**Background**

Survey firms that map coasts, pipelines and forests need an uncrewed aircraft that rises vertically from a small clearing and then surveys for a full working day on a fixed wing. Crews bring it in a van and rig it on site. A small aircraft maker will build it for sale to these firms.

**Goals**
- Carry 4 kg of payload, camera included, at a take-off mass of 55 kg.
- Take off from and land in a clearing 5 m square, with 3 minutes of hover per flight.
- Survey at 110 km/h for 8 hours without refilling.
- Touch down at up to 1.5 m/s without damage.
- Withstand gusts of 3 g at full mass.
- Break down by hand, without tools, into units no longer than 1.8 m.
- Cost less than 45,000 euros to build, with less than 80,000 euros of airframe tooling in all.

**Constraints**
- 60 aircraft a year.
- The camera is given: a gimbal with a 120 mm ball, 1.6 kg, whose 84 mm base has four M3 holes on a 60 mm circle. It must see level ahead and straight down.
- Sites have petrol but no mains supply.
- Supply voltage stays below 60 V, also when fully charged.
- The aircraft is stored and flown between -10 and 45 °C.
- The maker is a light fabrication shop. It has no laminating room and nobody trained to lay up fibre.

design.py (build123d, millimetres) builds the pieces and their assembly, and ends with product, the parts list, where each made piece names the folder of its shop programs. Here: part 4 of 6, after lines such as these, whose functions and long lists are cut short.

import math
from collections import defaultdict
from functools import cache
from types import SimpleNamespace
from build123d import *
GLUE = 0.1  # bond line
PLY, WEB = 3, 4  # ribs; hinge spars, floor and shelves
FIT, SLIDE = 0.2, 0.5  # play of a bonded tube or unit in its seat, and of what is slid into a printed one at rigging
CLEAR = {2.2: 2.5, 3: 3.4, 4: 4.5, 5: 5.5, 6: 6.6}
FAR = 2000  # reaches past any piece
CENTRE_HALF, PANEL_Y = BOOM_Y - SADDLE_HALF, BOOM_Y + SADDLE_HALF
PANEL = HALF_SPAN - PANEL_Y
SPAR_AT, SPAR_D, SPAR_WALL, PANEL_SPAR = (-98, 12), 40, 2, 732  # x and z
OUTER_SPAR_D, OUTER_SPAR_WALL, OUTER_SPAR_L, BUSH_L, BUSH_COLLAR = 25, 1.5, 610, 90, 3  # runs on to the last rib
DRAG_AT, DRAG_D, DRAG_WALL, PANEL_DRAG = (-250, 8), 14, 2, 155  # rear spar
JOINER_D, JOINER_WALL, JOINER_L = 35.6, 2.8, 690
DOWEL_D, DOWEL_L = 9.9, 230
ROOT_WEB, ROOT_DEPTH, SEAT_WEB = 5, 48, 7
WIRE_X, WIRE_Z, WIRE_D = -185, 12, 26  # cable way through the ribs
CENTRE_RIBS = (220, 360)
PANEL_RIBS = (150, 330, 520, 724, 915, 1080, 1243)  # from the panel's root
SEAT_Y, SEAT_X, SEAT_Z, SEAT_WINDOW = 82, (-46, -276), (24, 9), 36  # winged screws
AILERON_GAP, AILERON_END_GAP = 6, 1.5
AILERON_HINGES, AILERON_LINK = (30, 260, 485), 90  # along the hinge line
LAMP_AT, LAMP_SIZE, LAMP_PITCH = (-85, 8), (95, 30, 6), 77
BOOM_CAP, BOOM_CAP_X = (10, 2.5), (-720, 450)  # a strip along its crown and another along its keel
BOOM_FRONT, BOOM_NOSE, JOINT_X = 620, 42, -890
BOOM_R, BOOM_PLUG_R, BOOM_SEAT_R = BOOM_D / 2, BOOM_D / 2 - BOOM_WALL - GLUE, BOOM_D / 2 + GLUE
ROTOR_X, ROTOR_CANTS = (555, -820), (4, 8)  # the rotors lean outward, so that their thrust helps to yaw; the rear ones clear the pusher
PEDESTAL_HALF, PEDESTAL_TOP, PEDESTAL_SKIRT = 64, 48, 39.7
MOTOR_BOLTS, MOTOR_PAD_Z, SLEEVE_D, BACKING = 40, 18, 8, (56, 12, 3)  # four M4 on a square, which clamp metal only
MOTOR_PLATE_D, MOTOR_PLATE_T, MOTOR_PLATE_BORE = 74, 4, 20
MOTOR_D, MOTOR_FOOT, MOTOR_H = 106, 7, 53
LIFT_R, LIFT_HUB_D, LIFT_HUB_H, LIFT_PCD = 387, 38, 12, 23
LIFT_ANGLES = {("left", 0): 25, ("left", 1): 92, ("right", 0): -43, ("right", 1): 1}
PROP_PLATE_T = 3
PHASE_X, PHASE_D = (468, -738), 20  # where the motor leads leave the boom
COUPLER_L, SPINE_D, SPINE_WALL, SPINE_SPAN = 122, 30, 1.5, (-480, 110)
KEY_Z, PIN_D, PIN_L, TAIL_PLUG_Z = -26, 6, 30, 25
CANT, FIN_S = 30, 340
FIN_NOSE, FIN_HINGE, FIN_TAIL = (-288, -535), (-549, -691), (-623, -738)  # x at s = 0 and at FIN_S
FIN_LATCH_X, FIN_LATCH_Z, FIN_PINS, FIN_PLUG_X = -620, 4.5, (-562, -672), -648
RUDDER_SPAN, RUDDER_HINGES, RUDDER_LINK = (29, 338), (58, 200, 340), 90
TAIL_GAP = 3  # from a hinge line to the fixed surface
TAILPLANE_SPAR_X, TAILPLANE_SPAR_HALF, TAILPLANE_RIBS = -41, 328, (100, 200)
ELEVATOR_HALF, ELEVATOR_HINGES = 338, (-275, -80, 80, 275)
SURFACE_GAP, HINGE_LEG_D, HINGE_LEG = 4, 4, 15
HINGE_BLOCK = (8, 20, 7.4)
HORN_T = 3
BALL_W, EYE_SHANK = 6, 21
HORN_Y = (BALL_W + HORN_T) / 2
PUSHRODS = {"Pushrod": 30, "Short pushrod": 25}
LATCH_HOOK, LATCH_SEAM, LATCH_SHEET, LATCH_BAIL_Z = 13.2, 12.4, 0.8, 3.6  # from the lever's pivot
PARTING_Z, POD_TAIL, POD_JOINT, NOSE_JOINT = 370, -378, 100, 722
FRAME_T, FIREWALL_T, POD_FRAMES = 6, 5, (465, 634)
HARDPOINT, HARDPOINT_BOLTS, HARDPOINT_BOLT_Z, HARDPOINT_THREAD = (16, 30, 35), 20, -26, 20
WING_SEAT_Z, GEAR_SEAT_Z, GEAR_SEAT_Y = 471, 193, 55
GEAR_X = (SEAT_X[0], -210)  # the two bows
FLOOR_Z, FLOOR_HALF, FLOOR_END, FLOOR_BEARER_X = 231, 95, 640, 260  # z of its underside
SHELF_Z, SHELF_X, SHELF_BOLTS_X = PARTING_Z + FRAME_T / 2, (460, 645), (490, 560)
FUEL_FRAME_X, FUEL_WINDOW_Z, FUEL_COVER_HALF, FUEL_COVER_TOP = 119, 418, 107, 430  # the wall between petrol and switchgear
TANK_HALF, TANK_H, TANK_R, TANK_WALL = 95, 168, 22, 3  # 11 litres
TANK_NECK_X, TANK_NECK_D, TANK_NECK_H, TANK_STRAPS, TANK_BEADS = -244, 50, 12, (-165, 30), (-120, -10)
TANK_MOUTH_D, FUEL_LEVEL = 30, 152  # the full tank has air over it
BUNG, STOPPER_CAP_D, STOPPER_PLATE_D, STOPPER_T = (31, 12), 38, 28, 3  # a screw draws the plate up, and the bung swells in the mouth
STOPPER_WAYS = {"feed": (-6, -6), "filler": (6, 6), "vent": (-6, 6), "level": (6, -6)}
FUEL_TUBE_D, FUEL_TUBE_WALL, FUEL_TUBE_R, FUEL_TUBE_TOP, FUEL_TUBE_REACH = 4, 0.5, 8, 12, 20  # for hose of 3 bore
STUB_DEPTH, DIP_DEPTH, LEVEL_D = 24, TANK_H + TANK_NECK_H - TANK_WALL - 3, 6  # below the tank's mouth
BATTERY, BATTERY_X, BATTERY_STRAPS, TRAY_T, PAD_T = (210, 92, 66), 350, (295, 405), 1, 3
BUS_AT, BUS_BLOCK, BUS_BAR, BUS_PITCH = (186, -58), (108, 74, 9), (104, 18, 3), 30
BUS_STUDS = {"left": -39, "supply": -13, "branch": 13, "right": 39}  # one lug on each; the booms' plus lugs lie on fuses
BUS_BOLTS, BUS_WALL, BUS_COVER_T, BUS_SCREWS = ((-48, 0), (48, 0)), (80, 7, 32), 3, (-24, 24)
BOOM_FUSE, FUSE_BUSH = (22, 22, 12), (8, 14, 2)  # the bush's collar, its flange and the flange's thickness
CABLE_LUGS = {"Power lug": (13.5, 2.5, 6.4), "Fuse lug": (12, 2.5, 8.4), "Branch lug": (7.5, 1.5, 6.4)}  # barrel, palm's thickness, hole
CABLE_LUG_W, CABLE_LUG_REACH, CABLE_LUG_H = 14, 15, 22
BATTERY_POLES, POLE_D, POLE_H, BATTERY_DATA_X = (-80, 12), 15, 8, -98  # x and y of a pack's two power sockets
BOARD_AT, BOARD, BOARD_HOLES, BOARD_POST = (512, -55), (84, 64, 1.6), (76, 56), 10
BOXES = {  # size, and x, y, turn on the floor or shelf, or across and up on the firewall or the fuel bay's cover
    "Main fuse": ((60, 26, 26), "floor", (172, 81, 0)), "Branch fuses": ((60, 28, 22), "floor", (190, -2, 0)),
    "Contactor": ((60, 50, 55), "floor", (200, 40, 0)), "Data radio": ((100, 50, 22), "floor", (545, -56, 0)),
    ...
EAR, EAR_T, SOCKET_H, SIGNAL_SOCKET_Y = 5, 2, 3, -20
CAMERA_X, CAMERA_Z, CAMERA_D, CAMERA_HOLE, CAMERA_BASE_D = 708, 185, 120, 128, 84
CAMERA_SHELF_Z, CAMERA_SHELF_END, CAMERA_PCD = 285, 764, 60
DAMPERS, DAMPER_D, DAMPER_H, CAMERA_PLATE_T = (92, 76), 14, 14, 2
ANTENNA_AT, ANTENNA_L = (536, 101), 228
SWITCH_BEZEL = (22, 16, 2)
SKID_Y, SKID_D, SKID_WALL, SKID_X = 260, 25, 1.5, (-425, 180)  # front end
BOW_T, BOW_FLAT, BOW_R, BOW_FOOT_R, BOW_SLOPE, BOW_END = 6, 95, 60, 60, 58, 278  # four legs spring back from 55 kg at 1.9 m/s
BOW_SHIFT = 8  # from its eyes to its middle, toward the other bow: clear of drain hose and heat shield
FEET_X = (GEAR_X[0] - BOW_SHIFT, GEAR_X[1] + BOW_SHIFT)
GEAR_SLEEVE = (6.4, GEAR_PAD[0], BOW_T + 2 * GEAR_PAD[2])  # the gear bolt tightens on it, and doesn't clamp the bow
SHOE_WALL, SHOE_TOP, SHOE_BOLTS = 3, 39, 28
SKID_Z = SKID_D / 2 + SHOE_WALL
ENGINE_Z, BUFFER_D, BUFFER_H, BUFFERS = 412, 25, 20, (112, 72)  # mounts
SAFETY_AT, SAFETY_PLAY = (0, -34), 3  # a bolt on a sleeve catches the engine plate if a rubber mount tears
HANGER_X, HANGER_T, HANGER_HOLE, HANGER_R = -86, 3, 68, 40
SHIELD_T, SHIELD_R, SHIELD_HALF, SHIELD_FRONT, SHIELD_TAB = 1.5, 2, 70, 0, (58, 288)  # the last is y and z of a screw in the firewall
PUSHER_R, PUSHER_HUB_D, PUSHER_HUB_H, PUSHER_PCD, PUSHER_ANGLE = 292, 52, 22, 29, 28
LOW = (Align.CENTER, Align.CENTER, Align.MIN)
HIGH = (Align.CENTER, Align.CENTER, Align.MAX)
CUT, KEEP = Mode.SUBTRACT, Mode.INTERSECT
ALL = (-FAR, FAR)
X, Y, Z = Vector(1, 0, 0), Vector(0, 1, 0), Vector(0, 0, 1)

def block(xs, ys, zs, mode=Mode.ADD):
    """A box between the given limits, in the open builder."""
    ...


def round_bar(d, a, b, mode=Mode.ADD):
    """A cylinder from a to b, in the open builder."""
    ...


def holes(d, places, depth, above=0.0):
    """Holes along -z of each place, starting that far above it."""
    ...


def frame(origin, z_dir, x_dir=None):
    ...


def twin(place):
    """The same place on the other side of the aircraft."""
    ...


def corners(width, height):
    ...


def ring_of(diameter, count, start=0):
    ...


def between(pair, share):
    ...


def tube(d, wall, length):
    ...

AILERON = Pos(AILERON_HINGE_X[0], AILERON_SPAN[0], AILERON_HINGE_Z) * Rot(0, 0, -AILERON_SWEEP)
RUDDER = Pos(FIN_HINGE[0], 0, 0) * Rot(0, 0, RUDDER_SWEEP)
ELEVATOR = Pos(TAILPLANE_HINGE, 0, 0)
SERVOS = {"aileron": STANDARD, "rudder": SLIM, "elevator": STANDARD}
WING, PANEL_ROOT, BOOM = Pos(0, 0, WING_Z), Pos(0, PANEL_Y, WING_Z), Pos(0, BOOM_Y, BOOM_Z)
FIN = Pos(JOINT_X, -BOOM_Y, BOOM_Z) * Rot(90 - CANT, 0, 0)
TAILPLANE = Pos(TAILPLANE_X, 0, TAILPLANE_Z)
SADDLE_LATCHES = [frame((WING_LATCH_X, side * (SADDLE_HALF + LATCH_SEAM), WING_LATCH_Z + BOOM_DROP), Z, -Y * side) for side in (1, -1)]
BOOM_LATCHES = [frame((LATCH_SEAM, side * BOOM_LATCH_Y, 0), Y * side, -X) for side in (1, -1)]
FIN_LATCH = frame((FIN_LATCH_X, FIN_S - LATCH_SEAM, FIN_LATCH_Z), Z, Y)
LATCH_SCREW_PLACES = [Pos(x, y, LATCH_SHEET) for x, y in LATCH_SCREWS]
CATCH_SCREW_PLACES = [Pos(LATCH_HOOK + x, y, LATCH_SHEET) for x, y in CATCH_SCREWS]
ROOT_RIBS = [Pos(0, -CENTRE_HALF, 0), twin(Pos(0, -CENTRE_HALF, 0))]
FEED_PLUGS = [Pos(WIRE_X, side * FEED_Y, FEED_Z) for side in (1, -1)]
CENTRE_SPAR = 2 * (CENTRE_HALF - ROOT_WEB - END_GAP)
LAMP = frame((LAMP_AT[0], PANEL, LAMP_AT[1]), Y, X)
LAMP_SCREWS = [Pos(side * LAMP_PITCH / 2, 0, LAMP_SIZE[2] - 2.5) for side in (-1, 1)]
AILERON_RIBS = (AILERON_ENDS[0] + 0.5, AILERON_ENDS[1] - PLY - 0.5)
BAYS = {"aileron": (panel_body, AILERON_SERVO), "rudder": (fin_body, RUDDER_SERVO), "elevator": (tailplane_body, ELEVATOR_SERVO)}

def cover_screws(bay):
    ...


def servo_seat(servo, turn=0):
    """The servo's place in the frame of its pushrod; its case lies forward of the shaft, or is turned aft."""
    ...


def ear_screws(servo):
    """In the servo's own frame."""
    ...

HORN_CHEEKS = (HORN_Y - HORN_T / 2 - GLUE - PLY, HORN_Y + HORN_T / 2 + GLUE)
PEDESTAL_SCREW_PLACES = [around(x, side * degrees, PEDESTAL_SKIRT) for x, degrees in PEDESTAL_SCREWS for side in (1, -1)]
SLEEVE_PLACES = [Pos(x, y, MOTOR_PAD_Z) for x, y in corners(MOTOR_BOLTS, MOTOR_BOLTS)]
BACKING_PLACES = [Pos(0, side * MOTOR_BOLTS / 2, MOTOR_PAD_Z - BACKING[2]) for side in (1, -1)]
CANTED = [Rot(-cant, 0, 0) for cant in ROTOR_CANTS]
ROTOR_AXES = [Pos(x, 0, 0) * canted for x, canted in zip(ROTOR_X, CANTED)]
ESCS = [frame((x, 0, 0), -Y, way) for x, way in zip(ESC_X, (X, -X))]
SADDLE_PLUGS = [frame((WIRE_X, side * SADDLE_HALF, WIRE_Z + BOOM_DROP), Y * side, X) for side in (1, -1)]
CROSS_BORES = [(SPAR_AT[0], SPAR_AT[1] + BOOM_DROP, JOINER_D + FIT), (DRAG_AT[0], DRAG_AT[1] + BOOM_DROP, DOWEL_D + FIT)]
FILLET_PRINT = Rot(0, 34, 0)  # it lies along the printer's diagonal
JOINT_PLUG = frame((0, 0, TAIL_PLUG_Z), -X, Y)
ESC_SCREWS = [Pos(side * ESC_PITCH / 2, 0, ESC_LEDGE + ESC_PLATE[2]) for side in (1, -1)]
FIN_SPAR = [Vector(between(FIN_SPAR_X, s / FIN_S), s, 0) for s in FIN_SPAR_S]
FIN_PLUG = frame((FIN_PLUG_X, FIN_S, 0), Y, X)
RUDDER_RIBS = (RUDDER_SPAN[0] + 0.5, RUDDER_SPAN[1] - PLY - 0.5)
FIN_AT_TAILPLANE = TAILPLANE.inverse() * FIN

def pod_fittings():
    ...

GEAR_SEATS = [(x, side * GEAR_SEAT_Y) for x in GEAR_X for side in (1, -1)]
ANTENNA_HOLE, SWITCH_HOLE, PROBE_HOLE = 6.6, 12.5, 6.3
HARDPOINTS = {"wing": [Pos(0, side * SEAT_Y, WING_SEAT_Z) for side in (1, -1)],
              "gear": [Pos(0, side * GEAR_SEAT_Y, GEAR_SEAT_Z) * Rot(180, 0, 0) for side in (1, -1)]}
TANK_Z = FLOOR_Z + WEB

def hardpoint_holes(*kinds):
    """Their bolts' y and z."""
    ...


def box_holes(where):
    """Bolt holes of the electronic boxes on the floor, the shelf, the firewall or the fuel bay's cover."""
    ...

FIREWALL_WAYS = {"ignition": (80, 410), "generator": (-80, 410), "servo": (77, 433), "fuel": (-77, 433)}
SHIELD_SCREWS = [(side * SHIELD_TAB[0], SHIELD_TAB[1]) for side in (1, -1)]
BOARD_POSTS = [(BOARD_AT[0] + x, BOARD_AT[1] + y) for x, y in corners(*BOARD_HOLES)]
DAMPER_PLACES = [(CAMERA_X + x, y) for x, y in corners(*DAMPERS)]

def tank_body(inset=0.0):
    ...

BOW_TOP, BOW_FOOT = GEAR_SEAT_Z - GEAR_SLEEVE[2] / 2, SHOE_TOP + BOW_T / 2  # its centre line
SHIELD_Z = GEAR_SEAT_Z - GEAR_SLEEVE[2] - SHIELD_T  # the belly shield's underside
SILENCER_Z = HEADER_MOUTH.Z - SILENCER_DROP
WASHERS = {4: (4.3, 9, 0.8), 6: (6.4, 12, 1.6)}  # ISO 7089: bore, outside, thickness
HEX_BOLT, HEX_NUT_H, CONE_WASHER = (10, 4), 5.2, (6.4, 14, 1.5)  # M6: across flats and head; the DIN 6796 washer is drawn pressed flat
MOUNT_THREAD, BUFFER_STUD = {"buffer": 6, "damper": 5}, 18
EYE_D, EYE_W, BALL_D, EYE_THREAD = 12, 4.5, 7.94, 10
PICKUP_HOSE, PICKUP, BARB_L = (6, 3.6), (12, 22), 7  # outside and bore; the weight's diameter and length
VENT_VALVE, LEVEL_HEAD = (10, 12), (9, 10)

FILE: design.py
def make_fuel():
    """The full tank's petrol, which is part of the take-off mass."""
    with BuildPart() as part:
        add(tank_body(TANK_WALL + GLUE))
        block(ALL, ALL, (FUEL_LEVEL, FAR), CUT)
        for name, d, depth in (("feed", PICKUP[0], DIP_DEPTH), ("filler", FUEL_TUBE_D, DIP_DEPTH), ("level", LEVEL_D, DIP_DEPTH),
                               ("vent", VENT_VALVE[0], STUB_DEPTH + VENT_VALVE[1])):
            holes(d + FIT, [Pos(TANK_NECK_X, 0, TANK_H + TANK_NECK_H) * Pos(STOPPER_WAYS[name])], depth + GLUE)
    return part.part


# ================================================================ bought: supply, avionics, camera and lamps
STRAP_W, WEBBING_T = 20, 1.2
BATTERY_Y, BATTERY_Z = FLOOR_HALF - BATTERY[1] / 2, TANK_Z + TRAY_T + PAD_T


def make_battery_pad():
    with BuildPart() as part:
        Box(BATTERY[0], 2 * FLOOR_HALF - 2, PAD_T, align=LOW)
    return part.part


def make_grommet(hole, wall):
    """Its groove lies between z = -wall and 0."""
    with BuildPart() as part:
        round_bar(hole + 3, (0, 0, -wall - 1.5), (0, 0, 1.5))
        fillet(part.edges().filter_by(GeomType.CIRCLE), 1)
        add(Pos(0, 0, -wall) * tube(hole + 4, 2, wall), mode=CUT)
        Hole(hole / 2 - 1.7)
    return part.part


def make_battery():
    with BuildPart() as part:
        Box(*BATTERY, align=LOW)
        fillet(part.edges().filter_by(Axis.X), 4)
        with Locations(*[(BATTERY_POLES[0], side * BATTERY_POLES[1], BATTERY[2]) for side in (1, -1)]):
            Cylinder(POLE_D / 2, POLE_H, align=LOW)
        with Locations((BATTERY_DATA_X, 0, BATTERY[2])):
            Box(8, 12, SOCKET_H, align=LOW)
    return part.part


def make_cable_lug(name):
    """Its palm lies round the stud, and its barrel stands upright on the +y side."""
    barrel, palm, hole = CABLE_LUGS[name]
    with BuildPart() as part:
        with BuildSketch():
            SlotCenterPoint((0, CABLE_LUG_REACH / 2), (0, CABLE_LUG_REACH), CABLE_LUG_W)
            Circle(hole / 2, mode=CUT)
        extrude(amount=palm)
        round_bar(barrel, (0, CABLE_LUG_REACH, 0), (0, CABLE_LUG_REACH, CABLE_LUG_H))
    return part.part


def make_boom_fuse():
    with BuildPart() as part:
        Box(*BOOM_FUSE, align=LOW)
        fillet(part.edges().filter_by(Axis.Z), 3)
        Hole(CLEAR[6] / 2)
    return part.part


def make_fuse_bush():
    """Keeps lug and stud apart, so that all the current passes through the fuse."""
    collar, flange, thickness = FUSE_BUSH
    with BuildPart() as part:
        Cylinder(flange / 2, thickness, align=LOW)
        Cylinder(collar / 2, CABLE_LUGS["Fuse lug"][1] - FIT, align=HIGH)
        Hole(3.1)
    return part.part


def strap(half, top, radius):
    """A band round the floor and what lies on it."""
    with BuildPart() as part:
        with BuildSketch(Plane.YZ):
            for out, mode in ((WEBBING_T, Mode.ADD), (0, CUT)):
                with BuildSketch(mode=mode) as outline:
                    with Locations((0, FLOOR_Z - out)):
                        Rectangle(2 * (half + out), top - FLOOR_Z + 2 * out, align=(Align.CENTER, Align.MIN))
                    fillet(outline.vertices().group_by(Axis.Y)[-1], radius + out)
        extrude(amount=STRAP_W / 2, both=True)
    return part.part


def make_tank_strap():
    return strap(TANK_HALF, TANK_Z + TANK_H, TANK_R)


def make_battery_strap():
    return strap(FLOOR_HALF, BATTERY_Z + BATTERY[2], 4)


def make_box(name):
    """An electronic unit with two ears and its sockets on top."""
    length, width, height = BOXES[name][0]
    with BuildPart() as part:
        with BuildSketch():
            RectangleRounded(length, width, 3)
        extrude(amount=height)
        with BuildSketch():
            SlotOverall(length + 4 * EAR, 2 * EAR)
        extrude(amount=EAR_T)
        with Locations((0, 0, height)):
            with GridLocations(length / 2, 0, 2, 1):
                Box(0.36 * length, min(width / 2, 16), SOCKET_H, align=LOW)
            if name == "Contactor":  # coil and data
                with Locations((0, SIGNAL_SOCKET_Y)):
                    Box(24, 6, SOCKET_H, align=LOW)
        holes(CLEAR[3], [Pos(side * (length / 2 + EAR), 0, EAR_T) for side in (1, -1)], EAR_T)
    return part.part


CAMERA_TOP = CAMERA_SHELF_Z + WEB + DAMPER_H - CAMERA_Z  # from the ball's centre
YOKE_TOP, BALL_HALF, TRUNNION_D = 76, 38, 16
WINDOWS = ((-13, -8, 34), (19, 4, 20), (17, -20, 12))  # y, z and diameter: day camera, thermal camera, rangefinder
WINDOW_X = 50


def make_camera_base():
    with BuildPart() as part:
        round_bar(CAMERA_BASE_D, (0, 0, YOKE_TOP + 0.1), (0, 0, CAMERA_TOP))
        round_bar(30, (0, 0, YOKE_TOP - 10), (0, 0, YOKE_TOP + 1))
        holes(3, [Pos(x, y, CAMERA_TOP) for x, y in ring_of(CAMERA_PCD, 4, 45)], 9)
    return part.part


def make_camera_yoke():
    radius = CAMERA_D / 2
    with BuildPart() as part:
        with BuildSketch(Plane.XZ):
            with BuildLine():
                Polyline((0, -radius), (0, YOKE_TOP), (radius - 14, YOKE_TOP), (radius, YOKE_TOP - 14), (radius, 0))
                CenterArc((0, 0), radius, 0, -90)
            make_face()
        revolve(axis=Axis.Z)
        with BuildSketch(Plane.XZ):
            Circle(radius + 1)
        extrude(amount=BALL_HALF + 0.1, both=True, mode=CUT)
        holes(30.1, [Pos(0, 0, YOKE_TOP)], 10.1)
        round_bar(TRUNNION_D + 0.1, (0, -BALL_HALF - 8.1, 0), (0, BALL_HALF + 8.1, 0), CUT)
    return part.part


def make_camera_ball():
    with BuildPart() as part:
        Sphere(CAMERA_D / 2, rotation=(90, 0, 0))
        block((-FAR, WINDOW_X), (-BALL_HALF, BALL_HALF), ALL, KEEP)
        round_bar(TRUNNION_D, (0, -BALL_HALF - 8, 0), (0, BALL_HALF + 8, 0))
        for y, z, d in WINDOWS:
            holes(d, [frame((WINDOW_X, y, z), X)], 2)
    return part.part


LENS, LED_PITCH = (62, 20, 3), 14


def make_lamp_bezel():
    with BuildPart() as part:
        with BuildSketch():
            RectangleRounded(*LAMP_SIZE[:2], 11)
        extrude(amount=LAMP_SIZE[2])
        fillet(part.faces().sort_by(Axis.Z)[-1].edges(), 1.5)
        holes(CLEAR[3], LAMP_SCREWS, LAMP_SIZE[2])
        holes(6.5, LAMP_SCREWS, 0, 3)
    return part.part


def make_lamp_lens():
    with BuildPart() as part:
        with BuildSketch():
            SlotOverall(*LENS[:2])
        extrude(amount=LENS[2])
        fillet(part.faces().sort_by(Axis.Z)[-1].edges(), 2)
        with Locations((0, 0, LENS[2])):
            with GridLocations(LED_PITCH, 0, 4, 1):
                Cone(5.5, 3, 2, align=LOW)
    return part.part


def make_antenna():
    with BuildPart() as part:
        with BuildSketch(Plane.XZ):
            Polygon((0, -9), (3, -9), (3, 0), (6, 0), (6, 14), (4, 22), (4, 88), (6.5, 91), (6.5, 108), (5, 112), (5, ANTENNA_L - 2), (3, ANTENNA_L),
                    (0, ANTENNA_L), align=None)
        revolve(axis=Axis.Z)
    return part.part


def make_switch():
    with BuildPart() as part:
        with BuildSketch():
            RectangleRounded(*SWITCH_BEZEL[:2], 2)
        extrude(amount=SWITCH_BEZEL[2])
        chamfer(part.faces().sort_by(Axis.Z)[-1].edges(), 0.6)
        Cylinder(6, 18, align=HIGH)
        holes(10, [Pos(0, 0, SWITCH_BEZEL[2])], 1)
    return part.part


def make_filler():
    with BuildPart() as part:
        Cylinder(6, 18, align=HIGH)
        Cylinder(2, 28, align=HIGH)  # barb for a 3 mm bore
        Cylinder(9, 2, align=LOW)
        chamfer(part.edges().filter_by(GeomType.CIRCLE).sort_by(Axis.Z)[-1], 1)
        holes(7, [Pos(0, 0, 2)], 12)
    return part.part


PROBE_DROP, PROBE_L, PROBE_D = 29, 54, 4
PROBE_BLADE = ((-2.8, -2, 12, 2.5), (-PROBE_DROP, 3, 8, 1.6))  # z, middle, half chord and half thickness


def make_probe():
    """A short tube on a swept blade."""
    with BuildPart() as part:
        for z, x, chord, thick in PROBE_BLADE:
            with BuildSketch(Plane.XY.offset(z)):
                with Locations((x, 0)):
                    Ellipse(chord, thick)
        loft()
        round_bar(PROBE_HOLE - 0.3, (0, 0, 12), (0, 0, -3))
        round_bar(PROBE_D, (-7, 0, -PROBE_DROP), (PROBE_L, 0, -PROBE_DROP))
        holes(2, [frame((PROBE_L, 0, -PROBE_DROP), X)], 20)
    return part.part


# ================================================================ places, joins and order of assembly
PLACES, BODIES = defaultdict(list), defaultdict(list)
JOINS, JOINTS, LOOPS, DRIVES, GROUPS = [], [], [], [], []
HERE = Location()
# Machine screws without a lock nut or wedge washer go in with medium threadlocker, which is not listed as a join
SCREWS = {  # kind, diameter, length
    "Skin screw": ("TAPPING", 2.2, 6.5), "Unit screw": ("TAPPING", 2.9, 9.5),
    "Screw M3x6": ("ISO4762", 3, 6), "Screw M3x8": ("ISO4762", 3, 8), "Screw M3x10": ("ISO4762", 3, 10), "Screw M3x12": ("ISO4762", 3, 12),
    "Screw M3x14": ("ISO4762", 3, 14), "Screw M4x20": ("ISO4762", 4, 20), "Screw M4x25": ("ISO7380", 4, 25), "Screw M4x30": ("ISO4762", 4, 30),
    "Screw M4x45": ("ISO4762", 4, 45), "Screw M5x14": ("ISO4762", 5, 14), "Screw M5x16": ("ISO4762", 5, 16), "Screw M5x35": ("ISO4762", 5, 35),
    "Screw M5x40": ("ISO4762", 5, 40), "Screw M5x55": ("ISO4762", 5, 55), "Screw M6x12": ("ISO7380", 6, 12), "Screw M6x30": ("ISO4762", 6, 30)}
OVER = Rot(180, 0, 0)


def xyz(vector):
    return [round(value, 4) for value in vector]


def place(piece, places, body=None):
    names = [f"{piece}-{len(PLACES[piece]) + 1 + k}" for k in range(len(places))]
    PLACES[piece] += places
    if body:
        BODIES[body] += names
    return names


def join(these, those, how="glue"):
    JOINS.extend([a, b, how] for a in these for b in those)


class Group:
    """What is built aside. Places and ways are given in its frame, which is mirrored on the twin side."""

    def __init__(self, name, base=HERE, mirrored=False, body=None):
        self.name, self.base, self.mirrored, self.body, self.steps = name, base, mirrored, body, []

    def inner(self, name, local=HERE, body=None):
        return Group(name, self.base * local, self.mirrored, body or self.body)

    def seen_from(self, base, mirrored=False):
        """The same group, in another frame."""
        view = Group(self.name, base, mirrored, self.body)
        view.steps = self.steps
        return view

    def at(self, local=HERE):
        return twin(self.base * local) if self.mirrored else self.base * local

    def point(self, *local):
        return self.at(Pos(*local)).position

    def way(self, local):
        return self.point(local) - self.point(0, 0, 0)

    def flat(self, local, thickness):
        """A flat piece needs no other hand: it is turned over."""
        return local * Pos(0, 0, thickness) * OVER if self.mirrored else local

    def step(self, names, *moves):
        """The moves lead from its place outward."""
        moves = [self.way(move) for move in moves]
        if len(moves) == 1:
            self.steps.append({"put": list(names), "from": xyz(moves[0].normalized()), "travel": round(moves[0].length, 1)})
        else:
            self.steps.append({"put": list(names), **({"path": [*map(xyz, moves)]} if moves else {})})
        return names

    def copies(self, piece, *places, body=None):
        return place(piece, [self.at(local) for local in places], body or self.body)

    def put(self, piece, places, *moves, body=None):
        return self.step(self.copies(piece, *(places if isinstance(places, list) else [places]), body=body), *moves)

    def along(self, piece, places, travel, body=None):
        """Each comes in along its own z; those that share a way share a step."""
        ways = defaultdict(list)
        for local in places:
            ways[tuple(xyz(local.z_axis.direction))].append(local)
        return [name for way, same in ways.items() for name in self.put(piece, same, Vector(way) * travel, body=body)]

    def screw(self, piece, places, body=None):
        return self.along(piece, places, SCREWS[piece][2] + 2, body)

    def bolt(self, piece, places, grip, body=None):
        """A screw with a lock nut at the far side."""
        _, d, length = SCREWS[piece]
        self.screw(piece, places, body)
        self.along(f"Lock nut M{d}", [local * Pos(0, 0, -grip) * OVER for local in places], length - grip + 1, body)

    def nuts(self, panel, d, places, grip):
        """Flange nuts, bonded into the back of a panel, for screws at these places."""
        join(panel, self.along(f"Flange nut M{d}", [local * Pos(0, 0, -grip) * OVER for local in places], 8))

    def add(self, group, *moves):
        GROUPS.append({"group": group.name, "steps": group.steps})
        self.step([f"@{group.name}"], *moves)

    def hinge(self, name, on, local, axis, limits=None):
        JOINTS.append({"name": name, "type": "hinge", "on": on, "moves": name, "at": xyz(self.at(local).position),
                       "axis": xyz(self.way((local * Pos(axis)).position - local.position)), **({"range": list(limits)} if limits else {})})


def drive(joint, by, rated, peak, speed):
    DRIVES.append({"joint": joint, "by": by, "rated": rated, "peak": peak, "speed": speed, "brake": False})


def rib_at(y):
    return Plane.XZ.offset(-y - PLY).location


def spar_at(at, y):
    return frame((at[0], y, at[1]), Y, X)


# ---------------------------------------------------------------- controls
def arm_place(servo):
    return servo_seat(servo) * Rot(0, 0, 90)


def balls(servo):
    """At the horn and at the servo's arm."""
    return [Pos(x, 0, -servo.arm) for x in (0, servo.link)]


def ball_screws(servo):
    return [ball * frame((0, -BALL_W / 2, 0), -Y, X) for ball in balls(servo)]


def fit_pushrod(station, servo, name):
    """A rod with two ball ends, between the servo's arm and a horn."""
    rod = station.inner(f"{name} pushrod", body=f"{name} pushrod")
    rod.put(servo.rod, frame(((servo.link + PUSHRODS[servo.rod]) / 2, 0, -servo.arm), X, Z))
    for ball, way, body in zip(balls(servo), (-X, X), (name, f"{name} servo")):
        rod.put("Jam nut", ball * frame(-way * EYE_SHANK, -way, Z), way * (EYE_THREAD + 3))
        rod.step(rod.copies("Rod end", ball * frame((0, 0, 0), way, Y.cross(way))) + rod.copies("Rod end ball", ball, body=body), way * EYE_THREAD)
    return rod


def fit_servo(station, servo, name, limits, turn=0):
    unit = station.copies(f"{servo.name} case", servo_seat(servo, turn)) + station.copies(f"{servo.name} arm", arm_place(servo), body=f"{name} servo")
    horn_ball, arm_ball = balls(servo)
    station.hinge(name, "airframe", HERE, Y, limits)
    station.hinge(f"{name} servo", "airframe", Pos(servo.link, 0, 0), Y, limits)
    station.hinge(f"{name} pushrod", f"{name} servo", arm_ball, Y)  # both ends are ball links that turn in one plane
    LOOPS.append({"between": [f"{name} pushrod", name], "at": xyz(station.at(horn_ball).position), "axis": xyz(station.way(Y))})
    drive(f"{name} servo", unit, *servo.torque, 400)
    return unit


def bay_skin(limb, skin, bay, hand):
    """The skin that has the servo's window, with the frame behind it."""
    group = limb.inner(f"{limb.name} skin")
    names = group.put(skin, HERE)
    join(names, group.put(f"{bay.capitalize()} servo frame{hand}", BAYS[bay][1], Z * 10))
    limb.add(group, -Z * 60)
    return names


def back_hinges(group, spar, hinge, x, hinges):
    """Bonds a block to the spar at each hinge, and gives what holds each leg."""
    blocks = group.put("Hinge block", [hinge * Pos(x, y, 0) for y in hinges], Z * 30)
    join(spar, blocks)
    return [spar + [copy] for copy in blocks]

def fit_control(limb, name, bay, hand, hinge, hinges, fork_seats, surface, eye_seats, limits, *out):
    """Hinges, the surface, and the servo on its cover."""
    aft = (hinge * Pos(-X)).position - hinge.position
    for y, fork_seat, eye_seat in zip(hinges, fork_seats, eye_seats):
        fork, eye = limb.step(limb.copies("Hinge fork", hinge * Pos(0, y, 0)) + limb.copies("Hinge eye", hinge * Pos(0, y, 0), body=name),
                              aft * (HINGE_LEG + 2))
        join([fork], fork_seat)
        join([eye], eye_seat)
    limb.add(surface, aft * (HINGE_LEG - SURFACE_GAP + 0.2), *out)
    station, servo = BAYS[bay][1], SERVOS[bay]
    cover = limb.inner(f"{name} servo cover", station)
    cover.put(f"{bay.capitalize()} servo cover{hand}", HERE)
    unit = cover.inner(f"{name} servo with pushrod")
    unit.step(fit_servo(unit, servo, name, limits))
    unit.add(fit_pushrod(unit, servo, name), -Y * 10)
    unit.bolt("Screw M3x14", ball_screws(servo)[1:], BALL_W + HORN_T, f"{name} servo")
    cover.add(unit, Z * 45)
    cover.screw(servo.screw, [servo_seat(servo) * screw for screw in ear_screws(servo)])
    limb.add(cover, -Z * 40)
    limb.screw("Skin screw", [station * screw for screw in cover_screws(bay)])
    limb.bolt("Screw M3x14", [station * ball_screws(servo)[0]], BALL_W + HORN_T, name)


def build_surface(limb, name, hinge, hinges, bay, spar_piece, ribs, skins):
    surface, station = limb.inner(name, body=name), BAYS[bay][1]
    bottom = surface.put(skins[1], HERE)
    spar = surface.put(spar_piece, surface.flat(hinge * Plane.YZ.offset(-SURFACE_GAP - WEB).location, WEB), Z * 30)
    seats = back_hinges(surface, spar, hinge, -SURFACE_GAP - WEB - GLUE - HINGE_BLOCK[0], hinges)
    inside = spar + [copy for piece, at in ribs for copy in surface.put(piece, surface.flat(at, PLY), Z * 30)]
    cheeks = surface.put(f"{bay.capitalize()} horn cheek", [surface.flat(station * rib_at(y), PLY) for y in HORN_CHEEKS], Z * 30)
    join(surface.put(SERVOS[bay].horn, station * Pos(0, HORN_Y, 0), -Z * 30) + spar, cheeks)
    join(bottom + surface.put(skins[0], HERE, Z * 30), inside + cheeks)
    return surface, seats


def fit_catch(group, latch):
    # Its pilot holes are drilled with the joint shut, so that the bail draws tight; here they are printed
    group.along("Latch catch", [latch * Pos(LATCH_HOOK, 0, 0)], 15)
    group.screw("Skin screw", [latch * screw for screw in CATCH_SCREW_PLACES])


def fit_latch(group, latch):
    # A latch is screwed on in the shop and thrown over centre by hand at rigging; here it has no joint and goes on shut
    ahead, up = ((latch * Pos(way)).position - latch.position for way in (X, Z))
    group.step([copy for piece in ("base", "lever", "bail") for copy in group.copies(f"Latch {piece}", latch)], up * 0.3 + ahead * 2.2, up * 20)
    group.along("Skin screw", [latch * screw for screw in LATCH_SCREW_PLACES], 20)


# ---------------------------------------------------------------- wings
# Spars, joiners, pins and plugs are bonded with the mating part plugged on, so that each field joint fits; the order leaves that out
# Ribs are bonded in a slotted cradle that sets their stations and the wing's twist; it is not drawn
def fit_root_rib(wing, local, mirrored, spars=()):
    end = wing.seen_from(wing.base * local, mirrored)
    rib = end.put("Root rib mirrored" if mirrored else "Root rib", HERE, -Y * 30)
    join(rib, [*spars, *end.put("Wing plug", frame((WIRE_X, 0, WIRE_Z), Y, X), -Y * 20)])
    return rib


def build_centre_wing():
    wing = Group("centre wing", WING)
    spar = wing.put("Centre spar", spar_at(SPAR_AT, -CENTRE_SPAR / 2))
    seats, ribs = [], []
    for side in (1, -1):
        seats += wing.put("Seat rib", Pos(0, side * SEAT_Y, 0), Y * side * CENTRE_HALF)
        for y in CENTRE_RIBS:
            ribs += wing.put("Wing rib", rib_at(side * y - PLY / 2), Y * side * (CENTRE_HALF - y + 10))
    spar += wing.put("Centre drag spar", spar_at(DRAG_AT, -CENTRE_SPAR / 2), Y * 2 * CENTRE_HALF)
    join(seats, spar)
    for mirrored in (False, True):
        ribs += fit_root_rib(wing, ROOT_RIBS[0], mirrored)
    skin = Group("centre wing's skin")
    bottom, holder = skin.put("Centre bottom skin", WING), skin.put("Wing plug holder", HERE, Z * 10)
    join(holder, bottom + skin.put("Wing plug", FEED_PLUGS, -Z * 20))
    wing.add(skin, -Z * 40)
    strip = wing.put("Centre nose strip", HERE, Z * 50)
    top = wing.put("Centre top skin", HERE, Z * 60)
    join(bottom + top, seats + ribs + strip)
    join(top, bottom + wing.put("Scoop", HERE, Z * 30))
    return wing


def build_outer_wing(side):
    wing = Group(f"{side} wing", PANEL_ROOT, side == "right")
    spar = wing.put("Panel spar", spar_at(SPAR_AT, ROOT_WEB))
    splice = PANEL_SPAR + BUSH_COLLAR - BUSH_L
    bush = wing.put("Spar bush", spar_at(SPAR_AT, splice), Y * BUSH_L)
    join(bush, spar + wing.put("Outer spar", spar_at(SPAR_AT, splice), Y * (BUSH_L + 5)))
    ribs = []
    for number, y in enumerate(PANEL_RIBS, 1):
        ribs += wing.put("Wing rib" if number == 1 else f"Panel rib {number}", wing.flat(rib_at(y), PLY), Y * (PANEL - y))
    drag = wing.put("Panel drag spar", spar_at(DRAG_AT, ROOT_WEB), -Y * 20)
    ribs += fit_root_rib(wing, HERE, wing.mirrored, spar + drag)
    bottom = bay_skin(wing, f"Panel bottom skin {side}", "aileron", f" {side}")
    false_spar = wing.put("Aileron false spar", wing.flat(AILERON * Plane.YZ.offset(AILERON_GAP).location, WEB), Z * 50)
    fork_seats = back_hinges(wing, false_spar, AILERON, AILERON_GAP + WEB + GLUE, AILERON_HINGES)
    ribs += false_spar + wing.put(f"Tip rib {side}", HERE, Z * 50) + wing.put(f"Panel nose strip {side}", HERE, Z * 50)
    top = wing.put(f"Panel top skin {side}", HERE, Z * 60)
    join(top, bottom)
    join(top + bottom, ribs)
    bezel, lens = wing.copies("Lamp bezel", LAMP), wing.copies("Green lens" if wing.mirrored else "Red lens", LAMP * Pos(0, 0, LAMP_SIZE[2]))
    wing.step(bezel + lens, Y * 20)
    join(bezel, lens)
    wing.screw("Unit screw", [LAMP * screw for screw in LAMP_SCREWS])
    name = f"{side} aileron"
    surface, eye_seats = build_surface(wing, name, AILERON, AILERON_HINGES, "aileron", "Aileron spar",
                                       [(f"Aileron rib {k}", rib_at(y)) for k, y in enumerate(AILERON_RIBS, 1)],
                                       (f"Aileron top skin {side}", f"Aileron bottom skin {side}"))
    fit_control(wing, name, "aileron", f" {side}", AILERON, AILERON_HINGES, fork_seats, surface, eye_seats, (-20, 20), -X * 100)
    return wing


# ---------------------------------------------------------------- booms and tail
BOOM_END = Pos(JOINT_X, 0, 0)
LIFT_TURNS = {("left", 0): "cw", ("left", 1): "ccw", ("right", 0): "ccw", ("right", 1): "cw"}
MOTOR_Z = PEDESTAL_TOP + MOTOR_PLATE_T


def fit_rotor(boom, side, k):
    name, axis = f"{('front', 'rear')[k]} {side} rotor", Pos(ROTOR_X[k], 0, 0)
    boom = boom.seen_from(BOOM * CANTED[k], boom.mirrored)
    boom.put("Boom grommet", Pos(PHASE_X[k], 0, BOOM_R), Z * 10)
    pedestal = boom.put("Pedestal", axis, Z * 40)
    boom.screw("Skin screw", [axis * screw for screw in PEDESTAL_SCREW_PLACES])
    join(pedestal, boom.put("Motor sleeve", [axis * sleeve for sleeve in SLEEVE_PLACES], Z * 35))
    boom.put("Motor plate", axis * Pos(0, 0, PEDESTAL_TOP), Z * 10)
    foot = axis * Pos(0, 0, MOTOR_Z)
    turned = foot * Rot(0, 0, LIFT_ANGLES[side, k] * (-1 if boom.mirrored else 1))
    motor = boom.step(boom.copies("Lift motor stator", foot) + boom.copies("Lift motor rotor", turned, body=name), Z * 10)
    boom.along("Screw M4x45", [axis * sleeve * Pos(0, 0, -BACKING[2]) * OVER for sleeve in SLEEVE_PLACES], BOOM_R + MOTOR_PAD_Z + 45)
    hub = turned * Pos(0, 0, MOTOR_H)
    boom.put(f"Lift propeller {LIFT_TURNS[side, k]}", hub, Z * 20, body=name)
    boom.put("Lift propeller plate", hub * Pos(0, 0, LIFT_HUB_H), Z * 10, body=name)
    boom.screw("Screw M4x25", [hub * Pos(x, y, LIFT_HUB_H + PROP_PLATE_T) for x, y in ring_of(LIFT_PCD, 4, 45)], body=name)
    boom.hinge(name, "airframe", hub, Z)
    drive(name, motor, 5.5, 9, 31200)


def fit_boom_end(boom, piece, at, k, inward):
    """A printed end of the boom, with the backing strips of its motor."""
    end = boom.inner(f"{boom.name}'s {('nose', 'coupler')[k]}")
    plug = end.put(piece, at)
    join(plug, end.put("Motor backing", [ROTOR_AXES[k] * backing for backing in BACKING_PLACES], inward * 85))
    boom.add(end, -inward * (COUPLER_L + 5))
    return plug


def build_boom(side):
    boom = Group(f"{side} boom", BOOM, side == "right")
    tube_copy = boom.put(f"Boom tube {side}", HERE)
    cap_z = math.sqrt(BOOM_PLUG_R ** 2 - BOOM_CAP[0] ** 2 / 4)
    caps = boom.put("Boom cap", [turn * Pos(0, 0, cap_z) for turn in (HERE, OVER)], X * (BOOM_FRONT - BOOM_CAP_X[0] + 10))
    upright = boom.seen_from(boom.at())  # both booms take a left and a right fillet
    fillets = [upright.put(f"Wing fillet {hand}", FILLET_PRINT.inverse(), way * 40)[0] for hand, way in (("left", Y), ("right", -Y))]
    coupler = fit_boom_end(boom, f"Boom coupler {side}", BOOM_END, 1, X)
    join(tube_copy, caps + fillets + coupler + fit_boom_end(boom, "Boom nose", Pos(BOOM_FRONT, 0, 0) * CANTED[0], 0, -X))
    (spar_x, spar_z, _), (drag_x, drag_z, _) = CROSS_BORES
    join(fillets, boom.put("Wing joiner", spar_at((spar_x, spar_z), -JOINER_L / 2), Y * 400))
    join(fillets, boom.put("Wing dowel", spar_at((drag_x, drag_z), -DOWEL_L / 2), Y * 170))
    for fillet_copy, plug in zip(fillets, SADDLE_PLUGS):
        join([fillet_copy], upright.along("Wing socket", [plug], 20))
    join(coupler, boom.along("Tail socket", [BOOM_END * JOINT_PLUG], 20))
    for latch in SADDLE_LATCHES:
        fit_catch(boom, latch)
    for k, esc in enumerate(ESCS):
        join(tube_copy, boom.along("Controller housing", [esc], 30))
        boom.along("Motor controller", [esc], 50)
        boom.screw("Unit screw", [esc * screw for screw in ESC_SCREWS])
        fit_rotor(boom, side, k)
    return boom


def build_fin(side):
    fin = Group(f"{side} fin", FIN, side == "left")
    skeleton = fin.put(f"Fin frame {side}", HERE)
    up = (FIN_SPAR[1] - FIN_SPAR[0]).normalized()
    spine = fin.put("Tail spine", frame((SPINE_SPAN[0], 0, 0), X, Y), X * 140)
    spar = fin.put("Fin spar", frame(FIN_SPAR[0], up, Z), up * 380)
    joint = fin.seen_from(BOOM * BOOM_END, side == "right")
    ring = joint.put("Tail ring", HERE, X * 160)
    join(skeleton, spine + spar + fin.along("Tail socket", [FIN_PLUG], 20))
    join(ring, spine + joint.put("Tail plug", JOINT_PLUG, X * 20) + joint.put("Locating pin", frame((-PIN_L / 2, 0, KEY_Z), X), X * 20))
    for latch in BOOM_LATCHES:
        fit_catch(joint, latch)
    inner = bay_skin(fin, f"Fin inner skin {side}", "rudder", f" {side}")
    outer = fin.put(f"Fin outer skin {side}", HERE, Z * 60)
    join(inner + outer, skeleton + ring)
    join(inner, outer)
    name = f"{side} rudder"
    ribs = [(f"Rudder rib {k}", Pos(between(FIN_NOSE, (s + PLY) / FIN_S), 0, 0) * rib_at(s)) for k, s in enumerate(RUDDER_RIBS, 1)]
    surface, eye_seats = build_surface(fin, name, RUDDER, RUDDER_HINGES, "rudder", "Rudder spar", ribs,
                                       (f"Rudder outer skin {side}", f"Rudder inner skin {side}"))
    fit_control(fin, name, "rudder", f" {side}", RUDDER, RUDDER_HINGES, [skeleton] * len(RUDDER_HINGES), surface, eye_seats, (-25, 25), -X * 60)
    return fin


def build_tail():
    tail = Group("tail", TAILPLANE)
    spar = tail.put("Tailplane spar", spar_at((TAILPLANE_SPAR_X, 0), -TAILPLANE_SPAR_HALF))
    ribs = [copy for y in TAILPLANE_RIBS for side in (1, -1) for copy in tail.put("Tailplane rib", rib_at(side * y - PLY / 2), Y * side * 240)]
    ends = {side: tail.seen_from(TAILPLANE, side == "left") for side in ("right", "left")}
    for side, end in ends.items():
        corner = end.put(f"Tail corner {side}", HERE, -Y * 40)
        pins = [FIN_AT_TAILPLANE * frame((x, FIN_S + PIN_L / 2, 0), -Y) for x in FIN_PINS]
        down = pins[0].z_axis.direction
        join(corner, end.along("Locating pin", pins, 20) + end.put("Tail plug", FIN_AT_TAILPLANE * FIN_PLUG, down * 20))
        fit_catch(end, FIN_AT_TAILPLANE * FIN_LATCH)
        ribs += corner
    join(ribs, spar)
    false_spar = tail.put("Tailplane false spar", ELEVATOR * Plane.YZ.offset(TAIL_GAP).location, -X * 20)
    fork_seats = back_hinges(tail, false_spar, ELEVATOR, TAIL_GAP + WEB + GLUE, ELEVATOR_HINGES)
    bottom = bay_skin(tail, "Tailplane bottom skin", "elevator", "")
    top = tail.put("Tailplane top skin", HERE, Z * 40)
    join(top + bottom, ribs + false_spar)
    join(top, bottom)
    ends_of = [("Elevator rib", rib_at(side * (ELEVATOR_HALF - 0.5 - PLY / 2) - PLY / 2)) for side in (1, -1)]
    surface, eye_seats = build_surface(tail, "elevator", ELEVATOR, ELEVATOR_HINGES, "elevator", "Elevator spar", ends_of,
                                       ("Elevator top skin", "Elevator bottom skin"))
    fit_control(tail, "elevator", "elevator", "", ELEVATOR, ELEVATOR_HINGES, fork_seats, surface, eye_seats, (-25, 25), -X * 40)
    for side, end in ends.items():
        end.add(build_fin(side), down * 30)
        fit_latch(end, FIN_AT_TAILPLANE * FIN_LATCH)
    return tail


# ---------------------------------------------------------------- pod
def across(x):
    return Plane.YZ.offset(x).location


BUS, SHELF_TOP, STOPPER = Pos(*BUS_AT, TANK_Z), SHELF_Z + WEB, Pos(TANK_NECK_X, 0, TANK_Z + TANK_H + TANK_NECK_H)
FACES = {"floor": Pos(0, 0, TANK_Z), "shelf": Pos(0, 0, SHELF_TOP), "firewall": frame((POD_TAIL, 0, 0), -X, -Y),
         "cover": across(FUEL_FRAME_X + FRAME_T + WEB)}


def fit_boxes(group, where):
    """Sets the boxes down, and gives the places of their screws."""
    for name, (_, on, (x, y, turn)) in BOXES.items():
        if on == where:
            group.along(name, [FACES[on] * Pos(x, y, 0) * Rot(0, 0, turn)], 10)
    return [FACES[where] * Pos(x, y, EAR_T) for x, y, _ in box_holes(where)]


def build_load_frame(piece, x, seat_x, *kinds):
    group, way = Group(piece.lower()), X * math.copysign(1, seat_x - x)
    group.put(piece, across(x))
    group.put("Hardpoint", [Pos(seat_x, 0, 0) * seat for kind in kinds for seat in HARDPOINTS[kind]], way * 10)
    heads = [frame(Vector(seat_x, y, z) + way * HARDPOINT[0] / 2, way) for y, z in hardpoint_holes(*kinds)]
    grip = HARDPOINT[0] + FRAME_T
    group.screw("Screw M4x30", heads)
    group.along("Washer M4", [head * Pos(0, 0, -grip) * OVER for head in heads], 10)
    group.along("Lock nut M4", [head * Pos(0, 0, -grip - WASHERS[4][2]) * OVER for head in heads], 10)
    return group


def stopper_way(name):
    """The tubes turn away from the middle."""
    x, y = STOPPER_WAYS[name]
    return Pos(x, y) * Rot(0, 0, 0 if y > 0 else 180)


def build_stopper():
    """At the tank's rear end, where the fuel gathers in cruise and climb; its screw is tightened when it sits in the mouth."""
    stopper, seat = Group("tank's stopper", STOPPER), Pos(0, 0, -BUNG[1])
    bung = stopper.put("Stopper bung", seat)
    stopper.put("Stopper cap", HERE, Z * 10)
    stopper.put("Stopper plate", seat * Pos(0, 0, -STOPPER_T), -Z * 10)
    stopper.screw("Screw M4x20", [Pos(0, 0, STOPPER_T)])
    feed, vent = stopper.put("Stopper tube", [stopper_way("feed"), stopper_way("vent")], Z * (STUB_DEPTH + 10))
    long = [stopper.put(piece, stopper_way(name), Z * (DIP_DEPTH + 10))[0] for piece, name in (("Dip tube", "filler"), ("Level probe", "level"))]
    join(bung, [feed, vent, *long], "press")
    join([vent], stopper.put("Vent valve", stopper_way("vent"), -Z * 10), "solder")
    hose = stopper.put("Pickup hose", stopper_way("feed"), -Z * 10)
    join(hose, [feed, *stopper.put("Pickup", stopper_way("feed"), -Z * 10)], "press")
    return stopper


SAFETY = frame((POD_TAIL, SAFETY_AT[0], ENGINE_Z + SAFETY_AT[1]), -X)


def build_firewall():
    group = Group("firewall")
    wall = group.put("Firewall", across(POD_TAIL))
    group.along("Firewall grommet", [frame((POD_TAIL, y, z), -X) for y, z in FIREWALL_WAYS.values()], 10)
    screws, buffers = fit_boxes(group, "firewall"), [FACES["firewall"] * Pos(y, ENGINE_Z + z) for y, z in corners(*BUFFERS)]
    group.nuts(wall, 3, screws, EAR_T + FIREWALL_T)
    group.nuts(wall, 3, [FACES["firewall"] * Pos(y, z) for y, z in SHIELD_SCREWS], FIREWALL_T)
    group.nuts(wall, 5, [SAFETY], FIREWALL_T)
    group.nuts(wall, 6, buffers, FIREWALL_T)
    group.screw("Screw M3x8", screws)
    for at in buffers:
        group.step([copy for part in ("stud", "rubber", "plate") for copy in group.copies(f"Buffer {part}", at)], -X * (BUFFER_STUD + 2))
    return group


def build_fuel_bay_cover():
    group = Group("fuel bay's cover")
    cover = group.put("Fuel bay cover", across(FUEL_FRAME_X + FRAME_T))
    screws = fit_boxes(group, "cover")
    group.nuts(cover, 3, screws, EAR_T + WEB)
    group.screw("Screw M3x6", screws)
    return group


def bus_seat(pole, name):
    """The piece and place of the lug on a stud of the plus (1) or minus (-1) bar."""
    fused = pole > 0 and name in ("left", "right")
    at = BUS * Pos(BUS_STUDS[name], pole * BUS_PITCH / 2, BUS_BLOCK[2] + BUS_BAR[2] + (BOOM_FUSE[2] if fused else 0))
    return "Fuse lug" if fused else "Branch lug" if name == "branch" else "Power lug", at * Rot(0, 0, 90 - 90 * pole)


def fit_bus_bar(pod, pole):
    """Each joint is head, bar, lug, conical washer and nut."""
    bar, seats = BUS * Pos(0, pole * BUS_PITCH / 2, BUS_BLOCK[2]), [bus_seat(pole, name) for name in BUS_STUDS]
    for x, (lug, _) in zip(BUS_STUDS.values(), seats):
        pod.put("Bolt M6x30" if lug == "Fuse lug" else "Bolt M6x16", bar * Pos(x, 0, 0) * OVER, Z * 10)
    pod.put("Bus bar", bar, Z * 35)
    pod.screw("Unit screw", [bar * Pos(x, 0, BUS_BAR[2]) for x in BUS_SCREWS])
    for lug, at in seats:
        top = at * Pos(0, 0, CABLE_LUGS[lug][1])
        if lug == "Fuse lug":
            pod.put("Boom fuse", at * Pos(0, 0, -BOOM_FUSE[2]), Z * 35)
        pod.put(lug, at, Z * 20)
        if lug == "Fuse lug":
            pod.put("Fuse bush", top, Z * 20)
            top *= Pos(0, 0, FUSE_BUSH[2])
        pod.put("Conical washer M6", top, Z * 15)
        pod.put("Nut M6", top * Pos(0, 0, CONE_WASHER[2]), Z * 15)


def fit_floor(pod, floor):
    join(floor, pod.put("Floor bearer", across(FLOOR_BEARER_X), -Z * 10))
    screws = fit_boxes(pod, "floor") + [BUS * Pos(x, y, EAR_T) for x, y in BUS_BOLTS]
    pod.put("Bus block", BUS, Z * 10)
    pod.nuts(floor, 3, screws, EAR_T + WEB)
    pod.screw("Screw M3x8", screws)
    for pole in (1, -1):
        fit_bus_bar(pod, pole)
    lid = BUS * Pos(0, 0, BUS_BLOCK[2] + BUS_WALL[2])
    pod.put("Bus cover", lid, Z * 10)
    pod.screw("Unit screw", [lid * Pos(x, 0, BUS_COVER_T) for x in BUS_SCREWS])


def build_shelf():
    shelf = Group("avionics shelf")
    shelf.put("Avionics shelf", Pos(0, 0, SHELF_Z))
    shelf.bolt("Screw M3x12", fit_boxes(shelf, "shelf"), EAR_T + WEB)
    shelf.put("Board standoff", [Pos(x, y, SHELF_TOP) for x, y in BOARD_POSTS], Z * 10)
    shelf.screw("Screw M3x8", [Pos(x, y, SHELF_Z) * OVER for x, y in BOARD_POSTS])
    shelf.put("Power board", Pos(*BOARD_AT, SHELF_TOP + BOARD_POST), Z * 10)
    shelf.screw("Screw M3x6", [Pos(x, y, SHELF_TOP + BOARD_POST + BOARD[2]) for x, y in BOARD_POSTS])
    return shelf


CAMERA = Pos(CAMERA_X, 0, CAMERA_Z)


def build_camera_mount():
    mount, plate_z = Group("camera mount"), CAMERA_Z + CAMERA_TOP
    mount.put("Camera shelf", Pos(0, 0, CAMERA_SHELF_Z))
    for at in [Pos(x, y, CAMERA_SHELF_Z + WEB) for x, y in DAMPER_PLACES]:
        mount.step(mount.copies("Damper plate", at, at * Pos(0, 0, DAMPER_H) * OVER) + mount.copies("Damper rubber", at), Z * 10)
    mount.screw("Screw M3x8", [Pos(x, y, CAMERA_SHELF_Z) * OVER for x, y in DAMPER_PLACES])
    mount.put("Camera plate", Pos(CAMERA_X, 0, plate_z), Z * 10)
    mount.screw("Screw M3x6", [Pos(x, y, plate_z + CAMERA_PLATE_T) for x, y in DAMPER_PLACES])
    return mount


def fit_camera(pod):
    base, yoke, ball = pod.step(pod.copies("Camera base", CAMERA) + pod.copies("Camera yoke", CAMERA, body="camera pan") + pod.copies("Camera ball", CAMERA,
                                body="camera tilt"), -Z * 130)
    pod.screw("Screw M3x8", [CAMERA * Pos(x, y, CAMERA_TOP + CAMERA_PLATE_T) for x, y in ring_of(CAMERA_PCD, 4, 45)])
    pod.hinge("camera pan", "airframe", CAMERA, Z)
    pod.hinge("camera tilt", "camera pan", CAMERA, -Y, (-90, 20))
    drive("camera pan", [base, yoke], 0.3, 0.6, 100)
    drive("camera tilt", [yoke, ball], 0.2, 0.4, 100)


ANTENNA_GRIP, SWITCH_GRIPS, FILLER_GRIP = 1.62, (2.35, 1.53), 1.53  # the nuts bear on the hollow side of the skin


def fit_through_skin(shell, piece, nut, at, grip):
    shell.along(piece, [at], 30)
    shell.along(nut, [at * Pos(0, 0, -grip) * OVER], 28)


def build_aft_tub():
    tub = Group("aft tub")
    tub.put("Aft tub", HERE)
    tub.along("Vent grommet", pod_fittings()["outlets"], 10)
    return tub


def build_fore_tub():
    tub, fittings = Group("fore tub"), pod_fittings()
    tub.put("Fore tub", HERE)
    for at in fittings["antennas"]:
        fit_through_skin(tub, "Antenna", "Antenna nut", at, ANTENNA_GRIP)
    for at, grip in zip(fittings["switches"], SWITCH_GRIPS):
        fit_through_skin(tub, "Switch", "Panel nut", at, grip)
    return tub


def build_aft_deck():
    deck = Group("aft deck")
    shell, holder = deck.put("Aft deck", HERE), deck.put("Pod socket holder", HERE, -Z * 10)
    join(holder, shell + deck.put("Wing socket", FEED_PLUGS, Z * 20))
    fit_through_skin(deck, "Filler coupling", "Panel nut", pod_fittings()["filler"], FILLER_GRIP)
    return deck


def fit_gear(pod):
    eyes = [Pos(0, side * GEAR_SEAT_Y, BOW_TOP) for side in (1, -1)]
    for end, x, angle in zip(("front", "rear"), GEAR_X, (0, 180)):
        bow = Group(f"{end} bow", Pos(x, 0, 0))
        leaf = bow.put("Gear bow", Rot(0, 0, angle) * Pos(-BOW_SHIFT, 0, 0))
        for eye in eyes:
            pads = bow.along("Gear pad", [eye * turn * Pos(0, 0, BOW_T / 2) for turn in (HERE, OVER)], 10)
            sleeve = bow.along("Gear sleeve", [eye * Pos(0, 0, -GEAR_SLEEVE[2] / 2)], 15)
            join(pads, leaf + sleeve)  # contact adhesive keeps them in place until the bolts are in
        pod.add(bow, -Z * 20)
    pod.put("Belly shield", Pos(0, 0, SHIELD_Z), -Z * 20)
    pod.put("Heat shield", HERE, -Z * 120)
    hanger = Group("silencer's hanger")
    hanger.put("Silencer hanger", HERE)
    hanger.along("Silencer ring", [frame((HANGER_X, 0, SILENCER_Z), -X)], 10)
    pod.add(hanger, -Z * 10)
    pod.screw("Screw M6x30", [Pos(x, y, SHIELD_Z - (HANGER_T if x == GEAR_X[0] else SHIELD_T)) * OVER for x, y in GEAR_SEATS])
    pod.screw("Screw M3x8", [FACES["firewall"] * Pos(y, z, SHIELD_T) for y, z in SHIELD_SCREWS])
    for side in ("left", "right"):
        skid = Group(f"{side} skid", Pos(0, SKID_Y, 0), side == "right")
        tube_copy = skid.put("Skid", frame((SKID_X[0], 0, SKID_Z), X))
        bolts = [[Pos(x + end * SHOE_BOLTS / 2, 0, SHOE_TOP) for end in (1, -1)] for x in FEET_X]
        for x, way, pair in zip(FEET_X, (X, -X), bolts):
            shoe = skid.put("Skid shoe", Pos(x, 0, 0), way * 270)
            join(shoe, tube_copy)
            join(shoe, skid.along("Insert M5", pair, 10), "press")  # all knurled inserts are melted in with a hot tip
        join(tube_copy, skid.along("Skid plug", [frame((x, 0, SKID_Z), way) for x, way in zip(SKID_X, (-X, X))], 15), "press")
        pod.add(skid, -Z * 10)
        pod.seen_from(skid.base, skid.mirrored).screw("Screw M5x14", [bolt * Pos(0, 0, BOW_T) for pair in bolts for bolt in pair])


CRANK = frame((0, 0, 0), -X, Z) * Rot(0, 0, PUSHER_ANGLE)
